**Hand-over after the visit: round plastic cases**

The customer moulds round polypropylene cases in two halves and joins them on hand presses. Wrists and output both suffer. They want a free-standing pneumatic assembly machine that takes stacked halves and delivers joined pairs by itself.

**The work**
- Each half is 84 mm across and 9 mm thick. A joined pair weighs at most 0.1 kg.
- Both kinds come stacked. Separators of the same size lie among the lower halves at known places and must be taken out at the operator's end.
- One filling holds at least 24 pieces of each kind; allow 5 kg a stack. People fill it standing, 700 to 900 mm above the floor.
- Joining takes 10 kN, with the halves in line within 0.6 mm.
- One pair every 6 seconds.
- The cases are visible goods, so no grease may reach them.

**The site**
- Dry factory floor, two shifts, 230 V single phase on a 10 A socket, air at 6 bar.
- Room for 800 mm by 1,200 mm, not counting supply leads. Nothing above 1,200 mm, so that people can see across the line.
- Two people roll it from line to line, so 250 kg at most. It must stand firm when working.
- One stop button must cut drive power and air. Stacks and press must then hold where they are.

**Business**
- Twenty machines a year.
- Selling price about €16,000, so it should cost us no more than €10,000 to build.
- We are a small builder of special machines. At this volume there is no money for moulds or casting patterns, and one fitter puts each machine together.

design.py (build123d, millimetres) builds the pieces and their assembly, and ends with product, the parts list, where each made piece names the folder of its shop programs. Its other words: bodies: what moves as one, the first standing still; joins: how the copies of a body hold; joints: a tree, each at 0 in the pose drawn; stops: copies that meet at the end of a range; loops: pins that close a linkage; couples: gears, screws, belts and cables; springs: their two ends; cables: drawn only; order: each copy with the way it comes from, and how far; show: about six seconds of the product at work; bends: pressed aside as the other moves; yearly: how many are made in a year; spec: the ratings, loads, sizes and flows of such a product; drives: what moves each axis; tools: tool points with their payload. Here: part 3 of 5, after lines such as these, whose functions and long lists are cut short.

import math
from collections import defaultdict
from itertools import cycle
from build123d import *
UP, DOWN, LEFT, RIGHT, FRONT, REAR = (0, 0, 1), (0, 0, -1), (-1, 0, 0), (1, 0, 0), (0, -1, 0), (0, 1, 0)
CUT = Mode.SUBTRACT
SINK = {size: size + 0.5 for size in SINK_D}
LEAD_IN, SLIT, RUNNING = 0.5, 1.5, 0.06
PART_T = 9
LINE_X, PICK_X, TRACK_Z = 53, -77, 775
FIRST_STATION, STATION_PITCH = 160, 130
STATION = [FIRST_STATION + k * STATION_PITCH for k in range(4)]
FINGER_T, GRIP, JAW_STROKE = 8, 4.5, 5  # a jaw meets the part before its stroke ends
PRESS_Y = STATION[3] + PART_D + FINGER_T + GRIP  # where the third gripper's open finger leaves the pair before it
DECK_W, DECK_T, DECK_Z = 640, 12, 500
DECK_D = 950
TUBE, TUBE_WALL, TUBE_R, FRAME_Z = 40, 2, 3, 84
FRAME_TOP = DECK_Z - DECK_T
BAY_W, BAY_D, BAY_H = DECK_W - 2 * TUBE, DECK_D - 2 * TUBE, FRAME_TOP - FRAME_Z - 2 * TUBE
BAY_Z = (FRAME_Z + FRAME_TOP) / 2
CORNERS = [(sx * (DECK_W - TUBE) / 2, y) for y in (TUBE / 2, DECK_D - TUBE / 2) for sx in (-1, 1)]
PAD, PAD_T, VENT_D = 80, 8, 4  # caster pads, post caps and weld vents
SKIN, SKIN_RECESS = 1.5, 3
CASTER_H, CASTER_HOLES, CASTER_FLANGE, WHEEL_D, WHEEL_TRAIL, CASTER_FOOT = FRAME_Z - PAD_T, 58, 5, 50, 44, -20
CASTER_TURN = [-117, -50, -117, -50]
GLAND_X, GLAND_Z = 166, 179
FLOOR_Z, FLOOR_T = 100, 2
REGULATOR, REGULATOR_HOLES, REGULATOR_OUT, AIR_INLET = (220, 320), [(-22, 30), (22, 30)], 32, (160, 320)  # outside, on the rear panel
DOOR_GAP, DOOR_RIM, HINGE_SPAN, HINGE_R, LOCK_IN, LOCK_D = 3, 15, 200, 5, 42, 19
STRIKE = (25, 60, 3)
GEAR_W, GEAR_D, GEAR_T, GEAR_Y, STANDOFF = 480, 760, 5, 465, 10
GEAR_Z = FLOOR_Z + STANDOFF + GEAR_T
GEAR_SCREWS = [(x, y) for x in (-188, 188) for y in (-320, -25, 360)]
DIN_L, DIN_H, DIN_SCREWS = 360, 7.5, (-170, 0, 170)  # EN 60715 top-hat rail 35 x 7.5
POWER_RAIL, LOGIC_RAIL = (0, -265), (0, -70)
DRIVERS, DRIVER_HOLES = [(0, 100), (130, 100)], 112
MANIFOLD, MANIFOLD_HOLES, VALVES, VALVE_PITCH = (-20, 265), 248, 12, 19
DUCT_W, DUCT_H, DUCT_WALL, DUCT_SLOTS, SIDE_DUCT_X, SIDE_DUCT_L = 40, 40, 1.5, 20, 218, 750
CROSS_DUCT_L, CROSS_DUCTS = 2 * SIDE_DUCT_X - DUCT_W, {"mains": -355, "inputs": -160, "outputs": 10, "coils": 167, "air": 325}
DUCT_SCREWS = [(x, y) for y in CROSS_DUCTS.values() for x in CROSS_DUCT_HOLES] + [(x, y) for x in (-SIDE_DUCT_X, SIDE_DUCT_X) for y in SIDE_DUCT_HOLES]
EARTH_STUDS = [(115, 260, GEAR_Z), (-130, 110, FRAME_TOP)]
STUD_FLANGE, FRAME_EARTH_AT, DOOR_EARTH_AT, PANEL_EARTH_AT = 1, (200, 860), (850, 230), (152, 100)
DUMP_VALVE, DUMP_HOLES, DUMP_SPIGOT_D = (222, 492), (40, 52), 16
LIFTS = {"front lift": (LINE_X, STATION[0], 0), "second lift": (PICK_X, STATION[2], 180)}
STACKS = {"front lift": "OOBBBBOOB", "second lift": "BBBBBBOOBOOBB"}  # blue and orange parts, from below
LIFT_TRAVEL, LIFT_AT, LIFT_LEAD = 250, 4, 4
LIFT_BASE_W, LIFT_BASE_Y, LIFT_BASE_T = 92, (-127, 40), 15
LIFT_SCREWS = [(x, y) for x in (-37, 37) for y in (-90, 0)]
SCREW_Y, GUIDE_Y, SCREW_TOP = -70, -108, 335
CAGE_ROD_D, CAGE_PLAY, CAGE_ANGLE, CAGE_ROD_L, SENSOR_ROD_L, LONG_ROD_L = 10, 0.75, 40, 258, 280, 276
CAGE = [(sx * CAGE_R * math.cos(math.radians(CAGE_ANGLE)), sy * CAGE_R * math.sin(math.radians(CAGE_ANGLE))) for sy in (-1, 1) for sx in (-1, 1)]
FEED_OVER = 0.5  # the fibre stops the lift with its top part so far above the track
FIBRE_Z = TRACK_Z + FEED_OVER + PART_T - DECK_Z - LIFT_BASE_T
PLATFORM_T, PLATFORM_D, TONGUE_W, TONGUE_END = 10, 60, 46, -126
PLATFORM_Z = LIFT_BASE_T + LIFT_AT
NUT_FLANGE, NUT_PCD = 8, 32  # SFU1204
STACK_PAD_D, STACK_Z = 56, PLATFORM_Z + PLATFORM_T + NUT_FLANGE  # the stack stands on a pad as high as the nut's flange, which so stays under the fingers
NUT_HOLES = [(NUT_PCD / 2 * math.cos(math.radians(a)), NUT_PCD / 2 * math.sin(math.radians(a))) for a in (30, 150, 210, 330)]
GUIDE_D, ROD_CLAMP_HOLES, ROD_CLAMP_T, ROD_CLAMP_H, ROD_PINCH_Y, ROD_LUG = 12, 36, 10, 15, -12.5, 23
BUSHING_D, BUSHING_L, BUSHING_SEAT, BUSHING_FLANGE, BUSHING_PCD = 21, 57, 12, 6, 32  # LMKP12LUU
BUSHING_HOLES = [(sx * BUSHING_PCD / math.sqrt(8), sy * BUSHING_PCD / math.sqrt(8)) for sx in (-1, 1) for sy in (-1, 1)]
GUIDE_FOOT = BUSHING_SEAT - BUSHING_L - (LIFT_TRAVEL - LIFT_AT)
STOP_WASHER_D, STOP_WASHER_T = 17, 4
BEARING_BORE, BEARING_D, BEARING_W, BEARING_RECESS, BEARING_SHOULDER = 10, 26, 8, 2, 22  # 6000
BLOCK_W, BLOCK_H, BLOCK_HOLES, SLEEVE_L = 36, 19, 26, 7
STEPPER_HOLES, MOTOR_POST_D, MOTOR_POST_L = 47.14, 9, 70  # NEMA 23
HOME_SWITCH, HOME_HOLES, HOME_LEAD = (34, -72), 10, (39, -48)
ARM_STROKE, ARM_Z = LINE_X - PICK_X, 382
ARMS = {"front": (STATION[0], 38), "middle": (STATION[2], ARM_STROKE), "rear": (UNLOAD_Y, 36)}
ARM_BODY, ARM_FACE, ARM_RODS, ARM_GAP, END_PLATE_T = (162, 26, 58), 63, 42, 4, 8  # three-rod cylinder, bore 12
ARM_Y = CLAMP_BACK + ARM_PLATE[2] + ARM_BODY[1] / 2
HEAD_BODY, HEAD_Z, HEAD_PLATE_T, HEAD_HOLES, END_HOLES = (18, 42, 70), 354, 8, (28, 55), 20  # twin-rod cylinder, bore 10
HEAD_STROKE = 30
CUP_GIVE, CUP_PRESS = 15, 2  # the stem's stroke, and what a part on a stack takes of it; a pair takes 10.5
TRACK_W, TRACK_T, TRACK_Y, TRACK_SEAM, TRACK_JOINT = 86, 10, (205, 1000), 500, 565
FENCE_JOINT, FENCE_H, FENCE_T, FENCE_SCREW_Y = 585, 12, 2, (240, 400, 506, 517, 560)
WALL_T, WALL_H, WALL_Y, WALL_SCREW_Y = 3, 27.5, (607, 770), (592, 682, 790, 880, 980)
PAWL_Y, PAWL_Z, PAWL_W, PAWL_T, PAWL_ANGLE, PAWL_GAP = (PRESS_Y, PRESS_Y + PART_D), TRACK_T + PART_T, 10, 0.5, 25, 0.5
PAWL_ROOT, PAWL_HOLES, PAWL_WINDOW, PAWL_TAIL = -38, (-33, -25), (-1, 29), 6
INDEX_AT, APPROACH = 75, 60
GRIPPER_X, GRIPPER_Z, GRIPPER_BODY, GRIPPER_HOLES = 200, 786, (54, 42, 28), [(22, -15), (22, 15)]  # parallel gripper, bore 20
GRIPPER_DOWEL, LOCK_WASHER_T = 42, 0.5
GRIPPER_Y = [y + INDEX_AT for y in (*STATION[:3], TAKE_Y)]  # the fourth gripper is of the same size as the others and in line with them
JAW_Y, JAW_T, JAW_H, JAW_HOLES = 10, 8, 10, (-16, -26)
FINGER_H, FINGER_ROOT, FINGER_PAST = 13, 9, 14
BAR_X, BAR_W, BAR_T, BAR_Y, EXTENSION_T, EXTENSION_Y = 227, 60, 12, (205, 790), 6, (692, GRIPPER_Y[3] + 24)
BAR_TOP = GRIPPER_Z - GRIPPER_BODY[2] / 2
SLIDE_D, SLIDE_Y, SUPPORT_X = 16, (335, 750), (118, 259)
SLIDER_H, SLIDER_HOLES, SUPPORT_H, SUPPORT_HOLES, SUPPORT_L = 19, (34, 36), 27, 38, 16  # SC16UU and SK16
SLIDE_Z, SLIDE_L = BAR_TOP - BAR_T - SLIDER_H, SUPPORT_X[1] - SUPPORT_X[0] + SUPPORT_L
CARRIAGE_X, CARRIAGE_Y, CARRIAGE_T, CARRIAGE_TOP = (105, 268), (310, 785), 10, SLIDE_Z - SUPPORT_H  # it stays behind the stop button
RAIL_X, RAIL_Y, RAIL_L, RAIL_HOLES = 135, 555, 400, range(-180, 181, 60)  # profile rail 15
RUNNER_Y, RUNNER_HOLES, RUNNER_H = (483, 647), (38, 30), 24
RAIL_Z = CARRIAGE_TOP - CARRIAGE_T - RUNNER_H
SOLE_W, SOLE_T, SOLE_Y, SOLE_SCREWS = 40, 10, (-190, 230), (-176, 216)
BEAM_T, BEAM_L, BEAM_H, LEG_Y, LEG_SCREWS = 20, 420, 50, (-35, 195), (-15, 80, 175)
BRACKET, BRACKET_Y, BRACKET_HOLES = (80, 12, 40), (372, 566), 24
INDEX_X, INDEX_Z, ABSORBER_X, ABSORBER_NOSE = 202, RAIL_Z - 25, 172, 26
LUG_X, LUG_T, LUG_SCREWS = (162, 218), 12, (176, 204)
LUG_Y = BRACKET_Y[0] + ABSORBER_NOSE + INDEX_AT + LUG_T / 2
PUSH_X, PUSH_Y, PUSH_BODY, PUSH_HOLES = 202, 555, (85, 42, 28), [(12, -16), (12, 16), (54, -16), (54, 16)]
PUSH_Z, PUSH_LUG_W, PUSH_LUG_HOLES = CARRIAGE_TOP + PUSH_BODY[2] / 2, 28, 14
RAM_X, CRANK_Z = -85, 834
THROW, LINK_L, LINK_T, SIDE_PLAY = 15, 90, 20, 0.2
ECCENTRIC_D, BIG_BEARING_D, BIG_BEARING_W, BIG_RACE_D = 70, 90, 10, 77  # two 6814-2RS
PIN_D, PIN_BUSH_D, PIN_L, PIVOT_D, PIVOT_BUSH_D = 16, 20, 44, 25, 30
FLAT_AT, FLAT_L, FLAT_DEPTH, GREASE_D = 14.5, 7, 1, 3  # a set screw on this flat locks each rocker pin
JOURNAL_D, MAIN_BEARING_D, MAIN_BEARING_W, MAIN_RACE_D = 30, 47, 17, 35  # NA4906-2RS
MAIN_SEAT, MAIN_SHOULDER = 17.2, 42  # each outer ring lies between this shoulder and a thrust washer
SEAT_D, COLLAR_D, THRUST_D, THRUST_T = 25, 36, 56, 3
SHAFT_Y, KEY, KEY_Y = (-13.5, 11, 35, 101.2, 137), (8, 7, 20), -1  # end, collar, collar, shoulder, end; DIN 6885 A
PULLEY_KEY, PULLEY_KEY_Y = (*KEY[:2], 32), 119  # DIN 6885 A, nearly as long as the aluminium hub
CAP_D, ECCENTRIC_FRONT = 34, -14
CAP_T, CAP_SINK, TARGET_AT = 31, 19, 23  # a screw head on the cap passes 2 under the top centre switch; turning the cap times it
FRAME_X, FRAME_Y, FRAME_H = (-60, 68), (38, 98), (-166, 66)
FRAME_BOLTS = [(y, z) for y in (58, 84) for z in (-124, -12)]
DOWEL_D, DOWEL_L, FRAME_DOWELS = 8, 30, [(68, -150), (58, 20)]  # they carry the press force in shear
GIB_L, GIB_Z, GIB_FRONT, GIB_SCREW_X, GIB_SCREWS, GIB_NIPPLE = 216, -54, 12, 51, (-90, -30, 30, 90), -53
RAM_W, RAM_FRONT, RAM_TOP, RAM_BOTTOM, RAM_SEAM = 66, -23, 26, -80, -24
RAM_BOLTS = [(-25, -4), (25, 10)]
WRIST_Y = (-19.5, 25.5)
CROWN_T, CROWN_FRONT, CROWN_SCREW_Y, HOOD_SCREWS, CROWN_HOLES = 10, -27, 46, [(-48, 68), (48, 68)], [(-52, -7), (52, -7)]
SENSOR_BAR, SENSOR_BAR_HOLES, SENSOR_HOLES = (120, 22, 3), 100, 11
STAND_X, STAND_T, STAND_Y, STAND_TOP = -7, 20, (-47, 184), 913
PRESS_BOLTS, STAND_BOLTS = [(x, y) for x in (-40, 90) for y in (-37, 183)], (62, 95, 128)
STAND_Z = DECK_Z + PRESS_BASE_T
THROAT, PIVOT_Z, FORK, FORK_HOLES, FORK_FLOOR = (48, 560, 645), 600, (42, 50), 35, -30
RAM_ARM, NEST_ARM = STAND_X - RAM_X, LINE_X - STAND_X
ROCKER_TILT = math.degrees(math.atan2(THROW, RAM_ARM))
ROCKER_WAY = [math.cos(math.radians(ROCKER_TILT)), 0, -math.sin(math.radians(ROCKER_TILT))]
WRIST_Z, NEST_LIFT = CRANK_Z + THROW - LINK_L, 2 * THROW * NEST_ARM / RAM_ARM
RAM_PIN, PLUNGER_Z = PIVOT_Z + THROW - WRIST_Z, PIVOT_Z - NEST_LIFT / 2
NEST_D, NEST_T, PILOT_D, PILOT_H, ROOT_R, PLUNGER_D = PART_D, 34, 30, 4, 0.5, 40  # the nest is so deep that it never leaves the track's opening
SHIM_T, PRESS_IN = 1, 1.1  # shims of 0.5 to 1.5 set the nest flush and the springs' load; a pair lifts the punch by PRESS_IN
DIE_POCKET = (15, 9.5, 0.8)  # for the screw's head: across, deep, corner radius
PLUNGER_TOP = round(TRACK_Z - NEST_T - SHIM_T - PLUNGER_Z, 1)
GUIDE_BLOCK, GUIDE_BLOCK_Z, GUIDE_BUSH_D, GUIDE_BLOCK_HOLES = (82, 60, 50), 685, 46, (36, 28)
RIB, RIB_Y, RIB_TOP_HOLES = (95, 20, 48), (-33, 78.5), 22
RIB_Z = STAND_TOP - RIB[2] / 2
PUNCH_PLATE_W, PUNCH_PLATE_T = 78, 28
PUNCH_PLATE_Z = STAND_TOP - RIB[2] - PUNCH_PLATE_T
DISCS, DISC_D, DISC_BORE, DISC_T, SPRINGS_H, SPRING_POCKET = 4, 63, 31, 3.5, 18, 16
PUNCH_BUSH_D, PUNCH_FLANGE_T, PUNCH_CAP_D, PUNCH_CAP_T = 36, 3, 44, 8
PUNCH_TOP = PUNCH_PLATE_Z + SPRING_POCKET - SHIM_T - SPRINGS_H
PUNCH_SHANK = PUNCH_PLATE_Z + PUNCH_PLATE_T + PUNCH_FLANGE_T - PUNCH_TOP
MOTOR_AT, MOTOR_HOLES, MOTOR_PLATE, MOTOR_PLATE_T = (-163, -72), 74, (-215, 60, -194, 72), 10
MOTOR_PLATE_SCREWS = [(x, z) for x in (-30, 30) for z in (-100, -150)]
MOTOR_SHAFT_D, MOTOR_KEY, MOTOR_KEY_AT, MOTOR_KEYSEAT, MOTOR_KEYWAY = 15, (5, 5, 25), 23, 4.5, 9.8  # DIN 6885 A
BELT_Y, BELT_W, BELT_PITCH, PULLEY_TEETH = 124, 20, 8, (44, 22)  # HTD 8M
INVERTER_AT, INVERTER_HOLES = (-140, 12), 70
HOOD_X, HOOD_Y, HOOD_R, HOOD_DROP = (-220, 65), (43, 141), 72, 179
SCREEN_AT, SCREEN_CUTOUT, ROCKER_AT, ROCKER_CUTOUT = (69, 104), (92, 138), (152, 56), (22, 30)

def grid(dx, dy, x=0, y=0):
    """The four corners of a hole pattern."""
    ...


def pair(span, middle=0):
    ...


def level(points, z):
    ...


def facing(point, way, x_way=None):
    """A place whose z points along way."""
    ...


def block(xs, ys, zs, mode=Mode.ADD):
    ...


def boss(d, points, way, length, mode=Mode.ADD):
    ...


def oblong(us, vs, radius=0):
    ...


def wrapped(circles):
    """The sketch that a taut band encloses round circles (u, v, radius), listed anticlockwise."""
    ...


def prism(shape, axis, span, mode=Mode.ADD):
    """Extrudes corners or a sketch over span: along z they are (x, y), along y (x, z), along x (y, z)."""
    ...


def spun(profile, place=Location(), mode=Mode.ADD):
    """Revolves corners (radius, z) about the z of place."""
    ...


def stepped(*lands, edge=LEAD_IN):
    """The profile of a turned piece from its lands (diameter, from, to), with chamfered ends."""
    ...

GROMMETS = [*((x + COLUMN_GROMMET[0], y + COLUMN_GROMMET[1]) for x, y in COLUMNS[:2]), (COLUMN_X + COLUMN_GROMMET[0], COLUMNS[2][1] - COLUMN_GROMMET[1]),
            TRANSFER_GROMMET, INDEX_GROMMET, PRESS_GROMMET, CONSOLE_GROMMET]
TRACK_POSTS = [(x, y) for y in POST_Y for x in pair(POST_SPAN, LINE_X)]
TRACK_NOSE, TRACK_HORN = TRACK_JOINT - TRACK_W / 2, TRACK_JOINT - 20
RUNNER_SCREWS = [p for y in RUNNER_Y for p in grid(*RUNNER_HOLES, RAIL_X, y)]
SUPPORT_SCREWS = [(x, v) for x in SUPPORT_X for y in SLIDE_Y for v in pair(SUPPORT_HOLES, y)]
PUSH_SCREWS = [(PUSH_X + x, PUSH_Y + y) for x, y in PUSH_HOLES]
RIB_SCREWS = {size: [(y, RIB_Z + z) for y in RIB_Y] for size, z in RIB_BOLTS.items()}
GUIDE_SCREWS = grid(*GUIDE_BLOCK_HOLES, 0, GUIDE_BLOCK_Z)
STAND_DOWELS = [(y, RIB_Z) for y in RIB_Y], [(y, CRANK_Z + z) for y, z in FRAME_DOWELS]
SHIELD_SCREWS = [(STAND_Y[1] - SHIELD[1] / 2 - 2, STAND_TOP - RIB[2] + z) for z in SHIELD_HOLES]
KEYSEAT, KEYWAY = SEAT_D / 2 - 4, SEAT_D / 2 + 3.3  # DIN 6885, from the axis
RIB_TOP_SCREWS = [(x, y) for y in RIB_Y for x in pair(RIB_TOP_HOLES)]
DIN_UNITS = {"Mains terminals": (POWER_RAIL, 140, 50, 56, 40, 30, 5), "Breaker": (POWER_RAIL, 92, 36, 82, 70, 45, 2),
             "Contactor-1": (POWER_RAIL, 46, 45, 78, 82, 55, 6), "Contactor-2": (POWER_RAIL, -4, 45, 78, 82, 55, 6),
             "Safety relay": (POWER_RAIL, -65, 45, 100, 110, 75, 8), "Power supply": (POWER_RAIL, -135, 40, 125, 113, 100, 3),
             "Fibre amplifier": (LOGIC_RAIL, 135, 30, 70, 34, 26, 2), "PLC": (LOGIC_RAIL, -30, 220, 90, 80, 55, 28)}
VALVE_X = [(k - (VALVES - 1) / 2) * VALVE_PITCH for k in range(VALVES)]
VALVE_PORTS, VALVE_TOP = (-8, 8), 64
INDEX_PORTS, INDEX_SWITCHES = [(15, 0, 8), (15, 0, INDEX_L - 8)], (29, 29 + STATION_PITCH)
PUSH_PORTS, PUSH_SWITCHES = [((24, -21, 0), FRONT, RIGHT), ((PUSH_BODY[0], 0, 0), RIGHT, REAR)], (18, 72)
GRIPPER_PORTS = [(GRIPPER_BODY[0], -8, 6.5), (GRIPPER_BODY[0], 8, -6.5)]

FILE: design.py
def make_gripper_guide():
    with BuildPart() as part:
        prism(oblong(pair(50), pair(22), 1.5), "x", (-10, 0))
        for side in (-1, 1):
            way = (side * (JAW_Y - JAW_STROKE - JAW_T / 2), side * (JAW_Y + JAW_T / 2))
            block((-7, -2), way, pair(14), CUT)
            block((-10, -7), way, pair(JAW_H), CUT)
    return part.part


def make_gripper_jaw():
    with BuildPart() as part:
        block(pair(5 - RUNNING, -4.5), pair(JAW_T), pair(14 - RUNNING))
        block((-31, -4), pair(JAW_T), pair(JAW_H - RUNNING))
        boss(4, [(x, -JAW_T / 2, 0) for x in JAW_HOLES], REAR, JAW_T, CUT)
    return part.part


MOTOR_L = 200


def make_gear_motor():
    with BuildPart() as part:
        prism(oblong(pair(94), pair(94), 8), "z", (-68, 0))
        spun([(0, -68), (45, -68), (45, -135), (48, -135), (48, -MOTOR_L, 7), (0, -MOTOR_L)])
        with BuildSketch(Plane.XY.offset(-MOTOR_L)):  # fan grille
            for r in (38, 30, 22, 14):
                Circle(r)
                Circle(r - 4.5, mode=CUT)
            for angle in (0, 60, 120):
                Rectangle(80, 3.5, rotation=angle, mode=CUT)
        extrude(amount=5, mode=CUT)
        block((40, 64), pair(40), (-125, -80))  # terminal box
        boss(15 + RUNNING, [(0, 0, 0)], DOWN, 40, CUT)
        boss(40.4, [(0, 0, -14.95)], DOWN, 15.1, CUT)
        boss(8, level(grid(MOTOR_HOLES, MOTOR_HOLES), 0), DOWN, 14, CUT)
    return part.part


def make_motor_shaft():
    with BuildPart() as part:
        spun(stepped((MOTOR_SHAFT_D, -39, -30), (40, -30, -15), (MOTOR_SHAFT_D, -15, 39)))
        with BuildSketch(Plane.YZ.offset(MOTOR_KEYSEAT)):
            with Locations((0, MOTOR_KEY_AT)):
                SlotOverall(MOTOR_KEY[2], MOTOR_KEY[0], rotation=90)
        extrude(amount=MOTOR_KEY[1], mode=CUT)
    return part.part


PULLEY_R = [teeth * BELT_PITCH / math.tau - 0.7 for teeth in PULLEY_TEETH]
HUB_R, HUB_END, HUB_SCREW = (22, 16.5), SHAFT_Y[3] - BELT_Y, 0


def make_pulley(k, bore):
    with BuildPart() as part:
        r, half = PULLEY_R[k], BELT_W / 2 + 1
        spun([(bore / 2, HUB_END), (HUB_R[k], HUB_END), (HUB_R[k], -half - 1.5), (r + 4, -half - 1.5), (r + 4, -half), (r, -half), (r, half), (r + 4, half), (r + 4, half + 1.5), (bore / 2, half + 1.5)])
        with PolarLocations(r - 0.8, PULLEY_TEETH[k]):
            Cylinder(2.6, 2 * half, mode=CUT)
        if bore == SEAT_D:
            block(pair(KEY[0]), (0, -KEYWAY), (HUB_END, half + 1.5), CUT)
        else:
            block((0, MOTOR_KEYWAY), pair(MOTOR_KEY[0] + 0.02), (HUB_END, half + 1.5), CUT)
        boss(5, [(0, 0, HUB_SCREW)], RIGHT, r, CUT)
    return part.part


def make_belt():
    with BuildPart() as part:
        for back, mode in ((2.5, Mode.ADD), (0.02, CUT)):
            prism(wrapped([(0, 0, PULLEY_R[0] + back), (*MOTOR_AT, PULLEY_R[1] + back)]), "y", pair(BELT_W), mode)
    return part.part


def make_inverter():
    with BuildPart() as part:
        prism(oblong(pair(96), pair(48), 6), "y", (-95, 0))
        block((-30, 24), (-95, -94), (8, 18), CUT)  # display
        boss(16, [(-34, -95, -10)], FRONT, 8)  # speed knob
        boss(4, [(x, 0, 0) for x in pair(INVERTER_HOLES)], FRONT, 9, CUT)
    return part.part


SCREEN_CLIPS = grid(60, SCREEN_CUTOUT[1] - 0.4)


def make_panel_clip():
    with BuildPart() as part:
        block((0, 8), pair(10), (-18, -8))
        block((-3, 0), pair(10), (-16, -12))
        boss(4, [(4.5, 0, -SKIN)], DOWN, 24)
    return part.part


def make_touch_panel():
    with BuildPart() as part:
        prism(oblong(pair(108), pair(152), 4), "z", (0, 7))
        chamfer(part.edges().group_by(Axis.Z)[-1], 2)
        block(pair(SCREEN_CUTOUT[0] - 0.4), pair(SCREEN_CUTOUT[1] - 0.4), (-30, 0))
        block(pair(64), pair(104), (5.5, 7), CUT)
        for u, v in SCREEN_CLIPS:
            block(pair(10, u), pair(6, v), (-16, -12), CUT)
        boss(3, [(41, 55, 7)], DOWN, 0.5, CUT)  # power lamp
    return part.part


def make_button_body():
    with BuildPart() as part:
        spun([(0, -38), (10, -38), (10, -14), (11, -14), (11, 0), (14.5, 0), (14.5, 8), (13, 10), (11, 10), (11, 5), (0, 5)])
    return part.part


def make_mushroom():
    with BuildPart() as part:
        spun([(0, 16), (10, 16), (10, 19), (17.5, 20), (17.5, 30, 3), (0, 32)])
    return part.part


def make_rocker_switch():
    with BuildPart() as part:
        width, length = ROCKER_CUTOUT
        prism(oblong(pair(width + 4), pair(length + 4), 1.5), "z", (0, 2.5))
        block(pair(width - 0.2), pair(length - 5), (-22, 0))
        for side in (-1, 1):  # snap arms
            y = length / 2
            prism([(side * u, z) for u, z in ((y - 1.1, 0), (y - 0.1, 0), (y - 0.1, -SKIN - 0.05), (y + 0.4, -SKIN - 0.05), (y - 0.3, -9), (y - 1.1, -9))], "x", pair(12))
    return part.part


def make_rocker_key():
    with BuildPart() as part:
        prism([(-12, 2.5), (12, 2.5), (12, 8), (0, 5), (-12, 4)], "x", pair(18))
    return part.part


# ---------------------------------------------------------------- where each copy sits, in the order of assembly
PLACES, BODIES, SCREWS = defaultdict(list), defaultdict(list, frame=[]), {}
JOINS, JOINTS, STOPS, COUPLES, DRIVES, TOOLS = [], [], [], [], [], []
CAP, BUTTON, SUNK, HEX, GRUB = "ISO4762", "ISO7380", "ISO10642", "ISO4017", "ISO4026"
ENDS = ("in", "out")
SCREW_NAMES = {CAP: "Cap screw", BUTTON: "Button screw", SUNK: "Countersunk screw", HEX: "Hex bolt", GRUB: "Set screw"}


class Bench:
    """A unit that is put together step by step, about its own origin."""

    def __init__(self, name, origin=Location(), body="frame"):
        self.name, self.origin, self.body, self.steps = name, origin, body, []

    def point(self, *at):
        return list((self.origin * Pos(*at)).position)

    def way(self, way):
        return [round(v, 6) for v in (Vector(self.point(*way)) - self.origin.position).normalized()]

    def copy(self, piece, place=Location(), body=None):
        PLACES[piece].append(self.origin * place)
        name = f"{piece}-{len(PLACES[piece])}"
        BODIES[body or self.body].append(name)
        return name

    def step(self, names, way=UP, travel=60, **how):
        self.steps.append({"put": list(names), **(how or {"from": self.way(way), "travel": travel})})
        return list(names)

    def put(self, piece, place=Location(), way=UP, travel=60, body=None, **how):
        return self.step([self.copy(piece, place, body)], way, travel, **how)[0]

    def put_all(self, piece, places, way=UP, travel=60, body=None):
        return self.step([self.copy(piece, place, body) for place in places], way, travel)

    def screw(self, standard, size, length, points, way=UP, body=None, **how):
        piece = f"{SCREW_NAMES[standard]} M{size}x{length}"
        SCREWS[piece] = (standard, size, length)
        return self.step([self.copy(piece, facing(p, way), body) for p in points], way, length + 2, **how)

    def mount(self, unit, way=UP, travel=60, **how):
        self.steps.append({"group": unit.name, "steps": unit.steps})
        self.step(["@" + unit.name], way, travel, **how)


def join(how, first, *others):
    JOINS.extend([other, first, how] for other in others)


def hinge(name, on, at, axis, **more):
    JOINTS.append({"name": name, "type": "hinge", "on": on, "moves": name, "at": list(at), "axis": list(axis), **more})


def slide(name, on, at, axis, ends=None, stops=(), **more):
    JOINTS.append({"name": name, "type": "slide", "on": on, "moves": name, "at": list(at), "axis": list(axis), **({"range": list(ends)} if ends else {}), **more})
    STOPS.extend({"joint": name, "at": end, "between": list(between)} for end, between in zip(ends or (), stops))


def drive(joint, by, rated, peak, speed, brake=False):
    DRIVES.append({"joint": joint, "by": list(by), "rated": rated, "peak": peak, "speed": speed, "brake": brake})


GEAR, REAR_WALL = Pos(0, GEAR_Y, GEAR_Z), DECK_D - SKIN_RECESS
FRAME_EARTH, DOOR_EARTH = facing((*FRAME_EARTH_AT, FLOOR_Z + FLOOR_T), UP, LEFT), facing((DECK_W / 2 - SKIN - STUD_FLANGE, *DOOR_EARTH_AT), LEFT, DOWN)


def fit_earth(bench, place, way):
    """Lug and nut on an earth stud, which is kept bare of paint."""
    bench.put("Earth lug", place, way, 20)
    bench.put("Nut M5", place * Pos(0, 0, 1), way, 20)


def fit_cabinet(main):
    """MIG-welded tube frame with stitch-welded panels, powder coated as one."""
    heights = (FRAME_Z + TUBE / 2, FRAME_TOP - TUBE / 2)
    posts, cross, sides = [], [], []
    for k, (x, y) in enumerate(CORNERS):
        posts.append(main.put("Corner post", facing((x, y, FRAME_Z), UP, RIGHT if x < 0 else LEFT)))
        join("weld", posts[k], main.put("Post cap", Pos(x, y, FRAME_TOP - PAD_T)))
        if x < 0:
            cross += main.put_all("Cross tube", [facing((-BAY_W / 2, y, z), RIGHT, way) for z, way in zip(heights, (UP, DOWN))], RIGHT)
        if k < 2:
            sides += main.put_all("Side tube", [facing((x, TUBE, z), REAR, RIGHT if x < 0 else LEFT) for z in heights], REAR)
        join("weld", posts[k], *cross[-2:], *sides[2 * (k % 2):][:2])
    floor = main.put("Floor panel", Pos(0, DECK_D / 2, FLOOR_Z), DOWN)
    join("weld", floor, cross[0], cross[2], sides[0], sides[2])
    join("press", floor, *main.put_all("Standoff", [Pos(x, y + GEAR_Y, FLOOR_Z) for x, y in GEAR_SCREWS], DOWN))
    join("weld", main.put("Front panel", facing((0, SKIN_RECESS + SKIN, BAY_Z), FRONT, RIGHT), FRONT), *posts[:2], *cross[:2])
    join("weld", main.put("Rear panel", facing((0, REAR_WALL, BAY_Z), FRONT, RIGHT), REAR), *posts[2:], *cross[2:])
    join("weld", main.put("Side panel", facing((SKIN_RECESS - DECK_W / 2, DECK_D / 2, BAY_Z), RIGHT, REAR), LEFT), posts[0], posts[2], *sides[:2])
    join("weld", posts[1], main.put("Door strike", facing((DECK_W / 2 - DOOR_RIM - STRIKE[2], TUBE, BAY_Z), RIGHT, REAR), RIGHT))
    pads = [(sx * (DECK_W - PAD) / 2, y) for y in (PAD / 2, DECK_D - PAD / 2) for sx in (-1, 1)]
    for k, pad in enumerate(main.put_all("Caster pad", [Pos(x, y, CASTER_H) for x, y in pads], DOWN)):
        join("weld", pad, cross[k // 2 * 2], sides[k % 2 * 2])

    door, axis = Bench("door", body="door"), (DECK_W / 2 + HINGE_R, DECK_D - TUBE - DOOR_GAP / 2)
    leaf = door.put("Door", facing((DECK_W / 2, DECK_D / 2, BAY_Z), LEFT, FRONT))
    for z in pair(HINGE_SPAN, BAY_Z):
        fixed, moving = door.step([door.copy("Hinge pin leaf", Pos(*axis, z), "frame"), door.copy("Hinge eye leaf", Pos(*axis, z))], RIGHT)
        join("weld", posts[3], fixed)
        join("weld", leaf, moving)
    join("weld", leaf, door.put("Earth stud", DOOR_EARTH, LEFT, 20))
    fit_earth(door, DOOR_EARTH, LEFT)
    main.mount(door, RIGHT)
    lock = facing((DECK_W / 2, TUBE + DOOR_GAP + LOCK_IN, BAY_Z), LEFT, FRONT)
    barrel, core = main.step([main.copy("Lock barrel", lock, "door"), main.copy("Lock core", lock, "door lock")], RIGHT)
    main.put("Lock nut", lock * Pos(0, 0, SKIN), LEFT, body="door")
    main.put("Lock cam", lock * Pos(0, 0, DOOR_RIM + STRIKE[2]), LEFT, body="door lock")
    hinge("door", "frame", (*axis, BAY_Z), UP, range=[0, 180], after={"door lock": 90}, lifts_off=True)
    hinge("door lock", "door", lock.position, RIGHT, holds_by=[barrel, core])
    STOPS.extend([{"joint": "door", "at": 0, "between": [leaf, "Door strike-1"]}, {"joint": "door", "at": 180, "between": [moving, fixed]}])

    for (x, y), turn in zip(pads, CASTER_TURN):
        swivel = Pos(x, y) * Rot(0, 0, turn)
        main.step([main.copy("Caster flange", Pos(x, y)), main.copy("Caster body", swivel), main.copy("Caster foot", swivel * Pos(CASTER_FOOT, 0)),
                   main.copy("Caster wheel", swivel * facing((WHEEL_TRAIL, 0, WHEEL_D / 2), REAR))], DOWN)
        across = Vector(-math.sin(math.radians(turn)), math.cos(math.radians(turn)))
        for u, v in grid(CASTER_HOLES, CASTER_HOLES):
            main.screw(HEX, 6, 12, [(x + u, y + v, CASTER_H - CASTER_FLANGE)], DOWN, path=[[0, 0, -12.5], list(across * math.copysign(60, across.dot(Vector(u, v))))])
    main.screw(BUTTON, 5, 10, [(*FRAME_EARTH_AT, FLOOR_Z)], DOWN)
    fit_earth(main, FRAME_EARTH, UP)
    main.put("Cable gland", facing((GLAND_X, SKIN_RECESS, GLAND_Z), FRONT), FRONT)
    main.put("Gland nut", facing((GLAND_X, SKIN_RECESS + SKIN, GLAND_Z), REAR), REAR)
    join("press", "Rear panel-1", main.put("Grommet", facing((AIR_INLET[0], REAR_WALL, AIR_INLET[1]), FRONT), REAR))
    main.put("Filter regulator", Pos(REGULATOR[0], REAR_WALL, REGULATOR[1]), REAR)
    spots = [Vector(REGULATOR[0] + x, REAR_WALL, REGULATOR[1] + z) for x, z in REGULATOR_HOLES]
    main.screw(BUTTON, 5, 10, [at + (0, 2, 0) for at in spots], REAR)
    main.put_all("Nut M5", [facing(at - (0, SKIN, 0), FRONT) for at in spots], FRONT, 20)

    gear = Bench("control gear", GEAR)
    gear.put("Gear plate", Pos(0, 0, -GEAR_T))
    for x, y in (POWER_RAIL, LOGIC_RAIL):
        rail = gear.put("DIN rail", Pos(x, y))
        gear.screw(BUTTON, 4, 6, [(x + u, y, 1) for u in DIN_SCREWS])
        for unit, (on, along, *_) in DIN_UNITS.items():
            if on == (x, y):
                join("clamp", rail, gear.put(unit.split("-")[0], Pos(x + along, y, DIN_H), LEFT, DIN_L))
    for unit, (x, y), span in [*(("Stepper driver", at, DRIVER_HOLES) for at in DRIVERS), ("Valve manifold", MANIFOLD, MANIFOLD_HOLES)]:
        gear.put(unit, Pos(x, y))
        gear.screw(BUTTON, 4, 10, [(u, y, 4) for u in pair(span, x)])
    join("press", "Valve manifold-1", *gear.put_all("Blanking plug", [Pos(MANIFOLD[0] + x, MANIFOLD[1] + VALVE_PORTS[1], VALVE_TOP) for x in VALVE_X[2:3 * len(ARMS):3]]))
    gear.put_all("Cross duct", [Pos(0, y) * Rot(0, 0, 90) for y in CROSS_DUCTS.values()])
    for duct, x in (("Left duct", -SIDE_DUCT_X), ("Right duct", SIDE_DUCT_X)):
        gear.put(duct, Pos(x, 0))
    gear.screw(BUTTON, 4, 6, level(DUCT_SCREWS, DUCT_WALL))
    stud = Vector(EARTH_STUDS[0]) - GEAR.position
    gear.put("Earth lug", Pos(stud))
    gear.screw(BUTTON, 5, 12, [stud + UP])
    gear.put("Nut M5", facing(stud - (0, 0, GEAR_T), DOWN), DOWN)
    main.mount(gear, UP, 400)  # in service its units are reached through the door
    main.screw(BUTTON, 4, 12, [(x, y + GEAR_Y, GEAR_Z) for x, y in GEAR_SCREWS])

    deck = Bench("deck")
    plate = deck.put("Deck", Pos(0, 0, FRAME_TOP))
    deck.put("Earth lug", facing(EARTH_STUDS[1], DOWN, RIGHT), DOWN)
    deck.screw(BUTTON, 5, 12, [Vector(EARTH_STUDS[1]) + DOWN], DOWN)
    deck.put("Dump valve", Pos(*DUMP_VALVE, FRAME_TOP), DOWN)
    deck.screw(CAP, 5, 20, level(grid(*DUMP_HOLES, *DUMP_VALVE), DECK_Z))
    join("press", plate, *deck.put_all("Grommet", [facing((x, y, DECK_Z), DOWN) for x, y in GROMMETS]))
    main.mount(deck, UP, 120)
    main.screw(SUNK, 6, 20, level(CORNERS, DECK_Z))

# Each lift brings its top part just above the track.
FEED = {name: TRACK_Z + FEED_OVER - DECK_Z - STACK_Z - (len(stack) - 1) * PART_T for name, stack in STACKS.items()}
TAKEN = {"front lift": ("reject", "lower part"), "second lift": ("upper part",)}
CARRIED, LAID, SWING = HEAD_STROKE - CUP_PRESS, PART_T - FEED_OVER, 10


def free_work():
    middle, radius, clear = (LINE_X + PICK_X) / 2, ARM_STROKE / 2 / math.tan(math.radians(SWING / 2)), 4 * SWING
    slide("lower part", "front lift", (LINE_X, STATION[0], DECK_Z + STACK_Z), REAR, (0, DECK_D), loose=True, after={"front lift": FEED["front lift"] + LAID})
    for name, base, y, axis, after in (("reject", "frame", STATION[0] - radius, UP, {"reject.slide": DECK_W}),
                                       ("upper part", "second lift", STATION[2] + radius, REAR, {"second lift": FEED["second lift"] + CARRIED, "upper part.turn": clear})):
        JOINTS.append({"name": name, "type": "turn-slide", "on": base, "moves": name, "at": [middle, y, DECK_Z + STACK_Z], "axis": axis, "about": UP,
                       "range": {"slide": [0, DECK_W], "turn": [0, clear]}, "loose": True, "after": after})


def fit_lift(main, name):
    x, y, turn = LIFTS[name]
    origin, spin = Pos(x, y, DECK_Z) * Rot(0, 0, turn), name + " screw"
    lift, spindle = Bench(name, origin), Bench(name + " spindle", origin * Pos(0, SCREW_Y), spin)
    base = lift.put("Lift base")
    bushing = lift.put("Ball bushing", Pos(0, GUIDE_Y), DOWN)
    lift.screw(CAP, 4, 12, [(u, GUIDE_Y + v, -BUSHING_FLANGE) for u, v in BUSHING_HOLES], DOWN)
    top = PLATFORM_Z + PLATFORM_T
    platform = lift.put("Platform", Pos(0, 0, PLATFORM_Z), body=name)
    clamp = lift.put("Rod clamp", Pos(0, GUIDE_Y, top), body=name)
    lift.screw(CAP, 5, 16, [(u, GUIDE_Y, top + ROD_CLAMP_T) for u in pair(ROD_CLAMP_HOLES)], body=name)
    join("clamp", clamp, lift.put("Guide rod", Pos(0, GUIDE_Y, GUIDE_FOOT), DOWN, 100, name))
    lift.screw(CAP, 4, 30, [(SINK[4] - ROD_LUG, GUIDE_Y + ROD_PINCH_Y, top + ROD_CLAMP_T / 2)], LEFT, name)
    washer = lift.put("Stop washer", Pos(0, GUIDE_Y, GUIDE_FOOT - STOP_WASHER_T), DOWN, body=name)
    lift.screw(CAP, 6, 16, [(0, GUIDE_Y, GUIDE_FOOT - STOP_WASHER_T)], DOWN, name)

    spindle.put("Bearing block", body="frame")
    for z in (BEARING_RECESS - 2 * BEARING_W, BEARING_RECESS - BEARING_W):
        spindle.step([spindle.copy("Bearing outer ring", Pos(0, 0, z), "frame"), spindle.copy("Bearing inner ring", Pos(0, 0, z))])
    lift.mount(spindle, DOWN)
    lift.screw(CAP, 4, 25, level(grid(BLOCK_HOLES, BLOCK_HOLES, 0, SCREW_Y), -BLOCK_H), DOWN)
    screw, nut = lift.step([lift.copy("Ball screw", Pos(0, SCREW_Y), spin), lift.copy("Ball nut", Pos(0, SCREW_Y, top), name)], UP, 100)
    lift.screw(CAP, 4, 16, [(u, SCREW_Y + v, top + NUT_FLANGE) for u, v in NUT_HOLES], body=name)
    under = BEARING_RECESS - 2 * BEARING_W - SLEEVE_L
    lift.put("Bearing sleeve", Pos(0, SCREW_Y, under), DOWN, body=spin)
    for z in (under, under - 5):  # nut and jam nut
        lift.put("Thin nut M10", facing((0, SCREW_Y, z), DOWN), DOWN, body=spin)
    coupling = lift.put("Coupling", Pos(0, SCREW_Y, 8 - MOTOR_POST_L), DOWN, body=spin)
    posts, face = grid(STEPPER_HOLES, STEPPER_HOLES, 0, SCREW_Y), Pos(0, SCREW_Y, -MOTOR_POST_L)
    lift.put_all("Motor post", [facing((u, v, 0), DOWN) for u, v in posts], DOWN)
    motor, rotor = lift.step([lift.copy("Stepper motor", face), lift.copy("Stepper rotor", face, spin)], DOWN)
    lift.screw(CAP, 4, 12, level(posts, -MOTOR_POST_L - 5), DOWN)
    join("clamp", coupling, screw, rotor)
    tall, *others = CAGE[::-1] if turn else CAGE
    aim = facing((*tall, LIFT_BASE_T), UP, (-tall[0], -tall[1], 0))
    join("press", base, *lift.put_all("Long cage rod" if turn else "Cage rod", [Pos(u, v, LIFT_BASE_T) for u, v in others]), lift.put("Sensor rod", aim))
    main.mount(lift, UP, 320)

    cage = Bench(name + " cage", origin)
    cage.screw(CAP, 6, 20, level(LIFT_SCREWS, LIFT_BASE_T - SINK[6]))
    cage.put("Home switch", Pos(*HOME_SWITCH, LIFT_BASE_T))
    cage.screw(CAP, 3, 16, [(u, HOME_SWITCH[1], LIFT_BASE_T + 10) for u in pair(HOME_HOLES, HOME_SWITCH[0])])
    cage.put("Fibre head", aim * facing((-CAGE_ROD_D / 2, 0, FIBRE_Z), LEFT), tuple(Vector(*tall).normalized()), 15)
    below, free = platform, dict(zip(range(len(STACKS[name]) - 1, 0, -1), TAKEN[name]))
    for k, colour in enumerate(STACKS[name]):
        part = cage.put("Blue part" if colour == "B" else "Orange part", Pos(0, 0, STACK_Z + k * PART_T), UP, 320, free.get(k, name))
        if k not in free:
            join("rests", below, part)
        below = part
    main.steps += cage.steps

    # The whole range is that of an emptying magazine: with parts on it, the fibre stops the lift when the top one is just above the track; the last part leaves 7.5 to spare.
    slide(name, "frame", lift.point(0, GUIDE_Y, 0), UP, (-LIFT_AT, LIFT_TRAVEL - LIFT_AT), [(platform, base), (washer, bushing)])
    hinge(spin, "frame", lift.point(0, SCREW_Y, 0), UP)
    COUPLES.append({"follows": spin, "drive": name, "ratio": -360 / LIFT_LEAD, "between": [screw, nut], "unit": True})
    drive(name, (motor, rotor), 800, 1500, 40, brake=True)  # 0.6 N m at 600 rpm and 1.1 N m at a crawl, on a lead of 4 at 90%
    TOOLS.append({"on": platform, "at": lift.point(0, 0, STACK_Z), "payload_kg": 5})


PRESS = Pos(RAM_X, PRESS_Y, CRANK_Z)


def fit_pin(bench, piece, at, d, length, flat, body):
    """A pin with its nipple to the front, locked by a set screw on its flat."""
    place = facing(at, FRONT, flat)
    bench.put(piece, place, FRONT, 80, body)
    bench.screw(GRUB, 4, 8, [(place * Pos(d / 2 - FLAT_DEPTH + 8, 0, FLAT_AT)).position], flat, body)
    bench.put("Grease nipple", place * Pos(0, 0, length / 2), FRONT, 20, body)


def fit_press(main):
    """The ram works the rocker, which lifts the nest against the sprung punch: 10 kN there is 7.7 kN on the ram and 17.7 kN on the pivot."""
    press, face = Bench("press", Pos(STAND_X, PRESS_Y)), STAND_T / 2
    stand = press.put("Press stand", Pos(0, 0, STAND_Z))
    for spots, way in zip(STAND_DOWELS, (RIGHT, LEFT)):
        join("press", stand, *press.put_all("Dowel 8x30", [facing((way[0] * (face - DOWEL_L / 2), y, z), way) for y, z in spots], way))
    press.put("Press base", Pos(0, 0, DECK_Z), DOWN)
    press.screw(SUNK, 10, 35, [(0, y, DECK_Z) for y in STAND_BOLTS], DOWN)
    press.put("Pivot fork", Pos(0, 0, PIVOT_Z), RIGHT, 130)
    press.screw(SUNK, 6, 70, [(0, y, DECK_Z) for y in pair(FORK_HOLES)], DOWN)
    rocker = Bench("rocker", press.origin * Pos(0, 0, PIVOT_Z) * Rot(0, ROCKER_TILT, 0) * facing((0, 0, 0), FRONT, RIGHT), "rocker")
    join("press", rocker.put("Rocker"), rocker.put("Pivot bush", Pos(0, 0, -LINK_T / 2)))
    for end, arm in (("ram", -RAM_ARM), ("nest", NEST_ARM)):
        rocker.put("Slide block", Pos(arm / ROCKER_WAY[0], 0), body=end + " block")
    press.mount(rocker, (-RAM_ARM, 0, THROW), 130)
    fit_pin(press, "Pivot pin", (0, 0, PIVOT_Z), PIVOT_D, FORK[1], LEFT, "frame")
    guide = press.put("Plunger guide", Pos(NEST_ARM, 0, GUIDE_BLOCK_Z), RIGHT)
    press.screw(CAP, 8, 30, [(SINK[8] - face, y, z) for y, z in GUIDE_SCREWS], LEFT)
    join("press", guide, press.put("Plunger bush", Pos(NEST_ARM, 0, GUIDE_BLOCK_Z - GUIDE_BLOCK[2] / 2)))
    press.put("Plunger", Pos(NEST_ARM, 0, PLUNGER_Z), UP, 200, "nest")
    fit_pin(press, "Rocker pin", (NEST_ARM, 0, PLUNGER_Z), PIN_D, PIN_L, DOWN, "nest")
    nest_z, cap_z = PLUNGER_Z + PLUNGER_TOP + SHIM_T, PUNCH_TOP + PUNCH_SHANK
    press.put("Die shim", Pos(NEST_ARM, 0, nest_z - SHIM_T), body="nest")
    press.put("Nest", Pos(NEST_ARM, 0, nest_z), body="nest")
    press.screw(CAP, 8, 45, [(NEST_ARM, 0, nest_z + NEST_T - DIE_POCKET[1])], body="nest")
    anvil = Bench("punch holder", press.origin)
    plate = anvil.put("Punch plate", Pos(NEST_ARM, 0, PUNCH_PLATE_Z))
    bush = anvil.put("Punch bush", facing((NEST_ARM, 0, PUNCH_PLATE_Z + PUNCH_PLATE_T), DOWN))
    join("press", plate, bush)
    anvil.put("Die shim", Pos(NEST_ARM, 0, PUNCH_TOP + SPRINGS_H), DOWN)
    anvil.put("Disc springs", Pos(NEST_ARM, 0, PUNCH_TOP), DOWN)
    punch = anvil.put("Punch", facing((NEST_ARM, 0, PUNCH_TOP), DOWN), DOWN, body="punch")
    cap = anvil.put("Punch cap", Pos(NEST_ARM, 0, cap_z), body="punch")
    anvil.screw(CAP, 10, 25, [(NEST_ARM, 0, cap_z + PUNCH_CAP_T)], body="punch")  # drawing the cap down on the shank loads the springs
    anvil.put_all("Punch rib", [Pos(face, y, RIB_Z) for y in RIB_Y])
    anvil.screw(CAP, 5, 50, [(NEST_ARM + x, y, STAND_TOP - SINK[5]) for x, y in RIB_TOP_SCREWS])
    press.mount(anvil, RIGHT)
    for size, spots in RIB_SCREWS.items():
        press.screw(CAP, size, 30, [(SINK[size] - face, y, z) for y, z in spots], LEFT)
    press.put("Rear shield", Pos(face, SHIELD_SCREWS[0][0], STAND_TOP - RIB[2]), RIGHT)
    press.screw(CAP, 4, 30, [(-face, y, z) for y, z in SHIELD_SCREWS], LEFT)

    head, (front, back), top = Bench("press head", PRESS), FRAME_Y, FRAME_H[1] + CROWN_T
    housing = head.put("Press head")
    crank, races = Bench("crank", PRESS, "press crank"), []
    for y, way in ((front + MAIN_SEAT - MAIN_BEARING_W, FRONT), (back - MAIN_SEAT, REAR)):
        outer, inner = head.step([head.copy(f"Main bearing {ring} ring", facing((0, y, 0), REAR), body) for ring, body in (("outer", "frame"), ("inner", "press crank"))], way)
        join("press", housing, outer)
        races.append(inner)
    join("press", crank.put("Crankshaft", facing((0, 0, 0), REAR, UP)), *races)
    crank.put("Thrust washer", facing((0, front, 0), FRONT), REAR, 120)
    head.mount(crank, FRONT, 120)
    head.put("Thrust washer", facing((0, back, 0), REAR), REAR, body="press crank")
    head.put("Key", Pos(0, KEY_Y, KEYSEAT), UP, 70, "press crank")
    head.put("Pulley key", Pos(0, PULLEY_KEY_Y, KEYSEAT), UP, 70, "press crank")
    wrist = WRIST_Z - CRANK_Z
    ram = head.put("Ram", Pos(0, 0, wrist), FRONT, body="ram")
    for gib, turn in (("Right gib", 0), ("Left gib", 180)):
        head.put(gib, Pos(0, GIB_FRONT, GIB_Z) * Rot(0, turn, 0) * Pos(GIB_SCREW_X, 0), FRONT)
    head.screw(CAP, 6, 30, [(x, GIB_FRONT + SINK[6], GIB_Z + z) for x in pair(2 * GIB_SCREW_X) for z in GIB_SCREWS], FRONT)
    head.put_all("Grease nipple", [facing((x, GIB_FRONT, GIB_Z + GIB_NIPPLE), FRONT) for x in pair(2 * GIB_SCREW_X)], FRONT, 20)
    join("press", ram, head.put("Pin 16x45", facing((0, WRIST_Y[0], wrist), REAR), FRONT, body="ram"))
    link = Bench("press link", PRESS * facing((0, 0, THROW), FRONT, RIGHT), "press link")
    eye, races = link.put("Press link"), []
    join("press", eye, link.put("Pin bush", Pos(0, -LINK_L, -LINK_T / 2)))
    for z, way in ((-BIG_BEARING_W, DOWN), (0, UP)):
        outer, inner = link.step([link.copy(f"Link bearing {ring} ring", Pos(0, 0, z), body) for ring, body in (("outer", "press link"), ("inner", "press crank"))], way)
        join("press", eye, outer)
        races.append(inner)
    join("press", link.put("Eccentric", facing((0, 0, 0), DOWN, REAR), body="press crank"), *races)
    head.mount(link, FRONT)
    head.put("Shaft cap", facing((0, ECCENTRIC_FRONT, 0), FRONT, UP), FRONT, body="press crank")
    head.screw(CAP, 8, 30, [(0, ECCENTRIC_FRONT - CAP_T + CAP_SINK, 0)], FRONT, "press crank")
    head.screw(CAP, 6, 8, [(0, ECCENTRIC_FRONT - TARGET_AT, CAP_D / 2)], UP, "press crank")
    head.put("Ram cover", Pos(0, 0, wrist), FRONT, body="ram")
    head.put_all("Washer M8", [facing((x, RAM_FRONT, wrist + z), FRONT) for x, z in RAM_BOLTS], FRONT, body="ram")
    head.screw(HEX, 8, 30, [(x, RAM_FRONT - 1.6, wrist + z) for x, z in RAM_BOLTS], FRONT, "ram")
    head.put("Press crown", Pos(0, 0, FRAME_H[1]))
    head.screw(SUNK, 6, 20, [(0, CROWN_SCREW_Y, top)])
    head.put("Sensor bar", facing((0, CROWN_FRONT, top), FRONT, RIGHT), FRONT)
    bar_face, switch_z = CROWN_FRONT - SENSOR_BAR[2], top + 7 - SENSOR_BAR[1]
    head.screw(BUTTON, 5, 12, [(x, bar_face, top - CROWN_T / 2) for x in pair(SENSOR_BAR_HOLES)], FRONT)
    head.put("Top centre switch", facing((0, bar_face, switch_z), FRONT, RIGHT), FRONT)
    head.screw(CAP, 3, 20, [(x, bar_face - 17, switch_z) for x in pair(SENSOR_HOLES)], FRONT)

    (mx, mz), behind = MOTOR_AT, back + MOTOR_PLATE_T
    drive_unit, shaft_place = Bench("press motor", PRESS), facing((mx, back, mz), REAR, RIGHT)
    motor, shaft = drive_unit.step([drive_unit.copy("Gear motor", shaft_place), drive_unit.copy("Gear motor shaft", shaft_place, "press motor")])
    drive_unit.put("Motor key", facing((mx + MOTOR_KEYSEAT, back + MOTOR_KEY_AT, mz), RIGHT, UP), RIGHT, body="press motor")
    drive_unit.put("Motor plate", facing((0, behind, 0), FRONT, RIGHT), REAR)
    drive_unit.screw(BUTTON, 8, 20, [(x, behind, z) for x, z in grid(MOTOR_HOLES, MOTOR_HOLES, mx, mz)], REAR)
    drive_unit.put("Inverter", Pos(INVERTER_AT[0], back, INVERTER_AT[1]))
    drive_unit.screw(CAP, 4, 16, [(x, behind, INVERTER_AT[1]) for x in pair(INVERTER_HOLES, INVERTER_AT[0])], REAR)
    head.mount(drive_unit, REAR, 220)
    head.screw(BUTTON, 8, 20, [(x, behind, z) for x, z in MOTOR_PLATE_SCREWS], REAR)
    large = head.put("Crank pulley", facing((0, BELT_Y, 0), REAR, RIGHT), REAR, body="press crank")
    head.screw(GRUB, 5, 10, [(SEAT_D / 2 + 10, BELT_Y + HUB_SCREW, 0)], RIGHT, "press crank")
    small = head.put("Motor pulley", facing((mx, BELT_Y, mz), REAR, RIGHT), REAR, body="press motor")
    head.screw(GRUB, 5, 10, [(mx + MOTOR_KEYSEAT + MOTOR_KEY[1] + 10, BELT_Y + HUB_SCREW, mz)], RIGHT, "press motor")
    belt = head.put("Toothed belt", Pos(0, BELT_Y), in_place="wound")
    hood = Bench("hood", PRESS * Pos(0, 0, top))
    join("weld", hood.put("Hood"), hood.put("Hood back", facing((0, HOOD_Y[1] + SKIN, 0), FRONT, RIGHT), REAR))  # TIG
    head.mount(hood, REAR, 120)
    head.screw(HEX, 6, 20, level(HOOD_SCREWS, top + SKIN))
    press.mount(head, LEFT, 120)
    press.screw(CAP, 10, 35, [(face, y, CRANK_Z + z) for y, z in FRAME_BOLTS], RIGHT)
    fit_pin(press, "Rocker pin", (-RAM_ARM, 0, PIVOT_Z + THROW), PIN_D, PIN_L, DOWN, "ram")
    main.mount(press)
    main.screw(CAP, 10, 25, [(STAND_X + x, PRESS_Y + y, STAND_Z) for x, y in PRESS_BOLTS])

    hinge("press crank", "frame", PRESS.position, REAR)
    hinge("press motor", "frame", head.point(mx, back, mz), REAR)
    hinge("press link", "press crank", head.point(0, 0, THROW), REAR)
    slide("ram", "frame", head.point(0, 0, wrist), UP)
    hinge("rocker", "frame", (STAND_X, PRESS_Y, PIVOT_Z), REAR)
    slide("ram block", "rocker", (RAM_X, PRESS_Y, PIVOT_Z + THROW), ROCKER_WAY)
    slide("nest block", "rocker", (LINE_X, PRESS_Y, PLUNGER_Z), ROCKER_WAY)
    slide("nest", "frame", (LINE_X, PRESS_Y, GUIDE_BLOCK_Z), UP)
    slide("punch", "frame", (LINE_X, PRESS_Y, PUNCH_TOP), UP, (0, PUNCH_PLATE_Z - PUNCH_TOP), [(cap, bush), (punch, plate)])
    COUPLES.append({"follows": "press motor", "drive": "press crank", "between": [small, large], "belt": belt})
    # 1.7 N m x 25 x 2 at 79%, and 150% from the inverter; the springs' 6 to 10 kN ask 46 to 63 N m, with a friction of 0.1 to 0.2 in pins and slides
    drive("press crank", (motor, shaft), 67, 100, 168, brake=True)


def fit_track(main):
    """The rear half slides in under the punch from behind, and the front half meets it."""
    rear, front = Bench("rear track"), Bench("front track")
    beside = lambda way, out, y, z=TRACK_T / 2: (LINE_X + way[0] * (TRACK_W / 2 + out), y, TRACK_Z - TRACK_T + z)
    rear.put("Rear track", Pos(LINE_X, PRESS_Y, TRACK_Z))
    front.put("Front track", Pos(LINE_X, TRACK_SEAM, TRACK_Z))
    for way in (LEFT, RIGHT):
        for half, fence, t in ((rear, "Press fence", WALL_T), (front, "Track fence", FENCE_T)):
            half.put(fence, facing(beside(way, t * (way == LEFT), FENCE_JOINT, 0), RIGHT, REAR), way)
        if way == LEFT:
            front.put("Track nose", Pos(LINE_X, TRACK_NOSE, TRACK_Z))
            front.put("Press track", Pos(LINE_X, PRESS_Y, TRACK_Z))
        front.screw(BUTTON, 3, 8, [beside(way, FENCE_T, y) for y in FENCE_SCREW_Y], way)
        rear.screw(BUTTON, 3, 8, [beside(way, WALL_T, y) for y in WALL_SCREW_Y[1:]], way)
        rear.put_all("Pawl", [facing(beside(way, WALL_T, y, PAWL_Z), way, REAR) for y in PAWL_Y], way)
        roots = [y + u for y in PAWL_Y for u in PAWL_HOLES]
        rear.put_all("Washer M3", [facing(beside(way, WALL_T + PAWL_T, y, PAWL_Z), way) for y in roots], way)
        rear.screw(BUTTON, 3, 4, [beside(way, WALL_T + PAWL_T + 0.5, y, PAWL_Z) for y in roots], way)
    main.put_all("Track post", [Pos(x, y, DECK_Z) for x, y in TRACK_POSTS])
    main.mount(rear, path=[[0, 0, 1], [0, 350, 0]])
    main.mount(front, path=[[0, 0, 10], [0, -60, 0], [0, 0, 200]])
    main.screw(SUNK, 5, 20, level(TRACK_POSTS, TRACK_Z))
    for way in (LEFT, RIGHT):
        main.screw(BUTTON, 3, 8, [beside(way, WALL_T, WALL_SCREW_Y[0])], way)


def fit_gripper(bar, number, y, seat_copy):
    name, z = f"gripper {number}", GRIPPER_Z
    unit, height = Bench(name, Pos(GRIPPER_X, y, z), "approach"), GRIPPER_BODY[2]
    sides = {f"{name} rear jaw": 1, f"{name} front jaw": -1}
    body, guide, *jaws = unit.step([unit.copy("Gripper body"), unit.copy("Gripper guide"), *(unit.copy("Gripper jaw", Pos(0, side * JAW_Y), jaw) for jaw, side in sides.items()),
                                    unit.copy("Gripper switch", Pos(9, -GRIPPER_BODY[1] / 2, 3))])
    for (jaw, side), copy in zip(sides.items(), jaws):
        finger = unit.put("Finger" if number < 4 else "Parting finger", Pos(0, side * JAW_Y) * Rot(90 - 90 * side, 0, 0), (0, side, 0), body=jaw)
        unit.screw(BUTTON, 4, 16, [(x, side * (JAW_Y + JAW_T / 2 + FINGER_ROOT), 0) for x in JAW_HOLES], (0, side, 0), jaw)
        slide(jaw, "approach", unit.point(-5, side * JAW_Y, 0), (0, -side, 0), (0, JAW_STROKE), [(copy, guide)] * 2)
        drive(jaw, (body, copy), 42, 66, 50)
    for at in GRIPPER_PORTS:
        unit.put("Tee throttle" if number < 4 else "Throttle", facing(at, RIGHT, FRONT), RIGHT)
    join("press", seat_copy, bar.put("Dowel 4x10", Pos(GRIPPER_X + GRIPPER_DOWEL, y, z - height / 2 - 6)))
    bar.mount(unit)
    floors = [Vector(GRIPPER_X + u, y + v, z + height / 2 - SINK[4]) for u, v in GRIPPER_HOLES]
    bar.put_all("Lock washer", [Pos(at) for at in floors])
    bar.screw(CAP, 4, 30, [at + (0, 0, LOCK_WASHER_T) for at in floors])
    TOOLS.append({"on": finger, "at": [LINE_X + APPROACH, y, z], "payload_kg": 0.1})


def fit_transfer(main):
    unit, side = Bench("transfer"), RAIL_X + BEAM_T / 2
    unit.put("Transfer stand", Pos(RAIL_X, RAIL_Y, RAIL_Z))
    unit.put("Transfer sole", Pos(RAIL_X, RAIL_Y, DECK_Z), DOWN)
    unit.screw(SUNK, 6, 20, [(RAIL_X, RAIL_Y + y, DECK_Z) for y in LEG_SCREWS], DOWN)
    unit.put("Profile rail", Pos(RAIL_X, RAIL_Y, RAIL_Z))
    unit.screw(CAP, 4, 16, [(RAIL_X, RAIL_Y + y, RAIL_Z + 9.7) for y in RAIL_HOLES])
    unit.put_all("Runner block", [Pos(RAIL_X, y, RAIL_Z) for y in RUNNER_Y], REAR, 320, "index")
    unit.put_all("Index bracket", [Pos(side, y, INDEX_Z) for y in BRACKET_Y], RIGHT)
    unit.screw(CAP, 6, 30, [(side - BEAM_T, y, z) for y in BRACKET_Y for z in pair(BRACKET_HOLES, INDEX_Z - 4)], LEFT)
    shoulder = BRACKET_Y[1] + BRACKET[1] / 2
    barrel = facing((INDEX_X, shoulder, INDEX_Z), REAR, RIGHT)
    cylinder, rod, *_ = unit.step([unit.copy("Index cylinder", barrel), unit.copy("Index rod", barrel * Pos(0, 0, INDEX_AT - STATION_PITCH), "index"),
                                   *(unit.copy("Index switch", barrel * Pos(0, 0, z)) for z in INDEX_SWITCHES)], REAR, 200)
    unit.put("Nose nut", facing((INDEX_X, shoulder - BRACKET[1], INDEX_Z), FRONT, UP), FRONT, 105)
    unit.put_all("Index throttle", [barrel * facing(at, RIGHT, REAR) for at in INDEX_PORTS], RIGHT)
    absorbers = []
    for y, way in zip(BRACKET_Y, (REAR, FRONT)):
        absorbers.append(unit.put("Shock absorber", facing((ABSORBER_X, y, INDEX_Z), way), way))
        unit.put("Thin nut M10", facing((ABSORBER_X, y + way[1] * BRACKET[1] / 2, INDEX_Z), way, UP), way, 30)
    unit.put("Rod nut", facing((INDEX_X, LUG_Y + LUG_T / 2, INDEX_Z), REAR), FRONT, 35, "index")
    lug = unit.put("Index lug", Pos(INDEX_X, LUG_Y, INDEX_Z), FRONT, 35, "index")
    unit.put("Rod nut", facing((INDEX_X, LUG_Y - LUG_T / 2, INDEX_Z), FRONT), FRONT, 35, "index")
    unit.body = "index"
    unit.put("Carriage", Pos(RAIL_X, RAIL_Y, CARRIAGE_TOP - CARRIAGE_T))
    unit.screw(SUNK, 5, 16, level(RUNNER_SCREWS, CARRIAGE_TOP))
    unit.screw(SUNK, 6, 20, [(x, LUG_Y, CARRIAGE_TOP) for x in LUG_SCREWS])
    for y in SLIDE_Y:
        way = Bench(f"slide at {y}", body="index")
        shaft = way.put("Slide rod", facing((SUPPORT_X[0] - SUPPORT_L / 2, y, SLIDE_Z), RIGHT))
        way.put("Bushing block", Pos(BAR_X, y, SLIDE_Z), RIGHT, 80, "approach")
        join("clamp", shaft, *(way.put("Shaft support", Pos(x, y, SLIDE_Z), end) for x, end in zip(SUPPORT_X, (LEFT, RIGHT))))
        way.screw(CAP, 4, 20, [(x, y - 8.5, SLIDE_Z + 12) for x in SUPPORT_X], FRONT)
        unit.mount(way)
    unit.screw(CAP, 5, 16, level(SUPPORT_SCREWS, CARRIAGE_TOP + 8))
    block_at, edge = Pos(PUSH_X, PUSH_Y, PUSH_Z), BAR_X - BAR_W / 2
    pusher, push_rod, *_ = unit.step([unit.copy("Approach cylinder", block_at), unit.copy("Approach rod", facing((edge, PUSH_Y, PUSH_Z), RIGHT), "approach"),
                                      *(unit.copy(f"Approach {end} switch", block_at * Pos(x, PUSH_BODY[1] / 2, 0)) for end, x in zip(ENDS, PUSH_SWITCHES[::-1]))])
    unit.screw(CAP, 4, 30, level(PUSH_SCREWS, CARRIAGE_TOP + PUSH_BODY[2] - SINK[4]))
    for at, way, aim in PUSH_PORTS:
        unit.put("Throttle", block_at * facing(at, way, aim), way, 20)
    unit.body = "approach"
    bar = unit.put("Transfer bar", Pos(BAR_X, BAR_Y[0], BAR_TOP - BAR_T))
    unit.screw(SUNK, 5, 20, level(grid(*SLIDER_HOLES, BAR_X, SLIDE_Y[0]), BAR_TOP))
    extension = unit.put("Bar extension", Pos(BAR_X, EXTENSION_Y[0], BAR_TOP - EXTENSION_T))
    unit.screw(SUNK, 5, 25, level(grid(*SLIDER_HOLES, BAR_X, SLIDE_Y[1]), BAR_TOP + EXTENSION_T))
    unit.put("Approach lug", Pos(edge, PUSH_Y, PUSH_Z))
    sunk = edge - LUG_T + SINK[5]
    unit.screw(CAP, 5, 16, [(sunk, PUSH_Y, PUSH_Z), *((sunk, y, BAR_TOP - BAR_T / 2) for y in pair(PUSH_LUG_HOLES, PUSH_Y))], LEFT)
    for number, y in enumerate(GRIPPER_Y, 1):
        fit_gripper(unit, number, y, bar if number < 4 else extension)
    main.mount(unit, path=[[0, 0, 10], [250, 0, 0]])
    main.screw(CAP, 8, 20, [(RAIL_X, RAIL_Y + y, DECK_Z + SOLE_T) for y in SOLE_SCREWS])

    jaws = [JOINTS.pop() for _ in range(2 * len(GRIPPER_Y))][::-1]
    slide("index", "frame", (RAIL_X, RAIL_Y, RAIL_Z), REAR, (-INDEX_AT, STATION_PITCH - INDEX_AT), [(lug, absorber) for absorber in absorbers])
    slide("approach", "index", (BAR_X, SLIDE_Y[0], SLIDE_Z), LEFT, (0, APPROACH), [(push_rod, pusher)] * 2)
    JOINTS.extend(jaws)
    drive("index", (cylinder, rod), 247, 295, 300)
    drive("approach", (pusher, push_rod), 158, 188, 200)


def head_place(name):
    """The underside of an arm's head cylinder, about its column."""
    return Pos(ARM_FACE + ARM_GAP + ARMS[name][1] + END_PLATE_T + HEAD_PLATE_T + HEAD_BODY[0] / 2, ARM_Y, HEAD_Z)
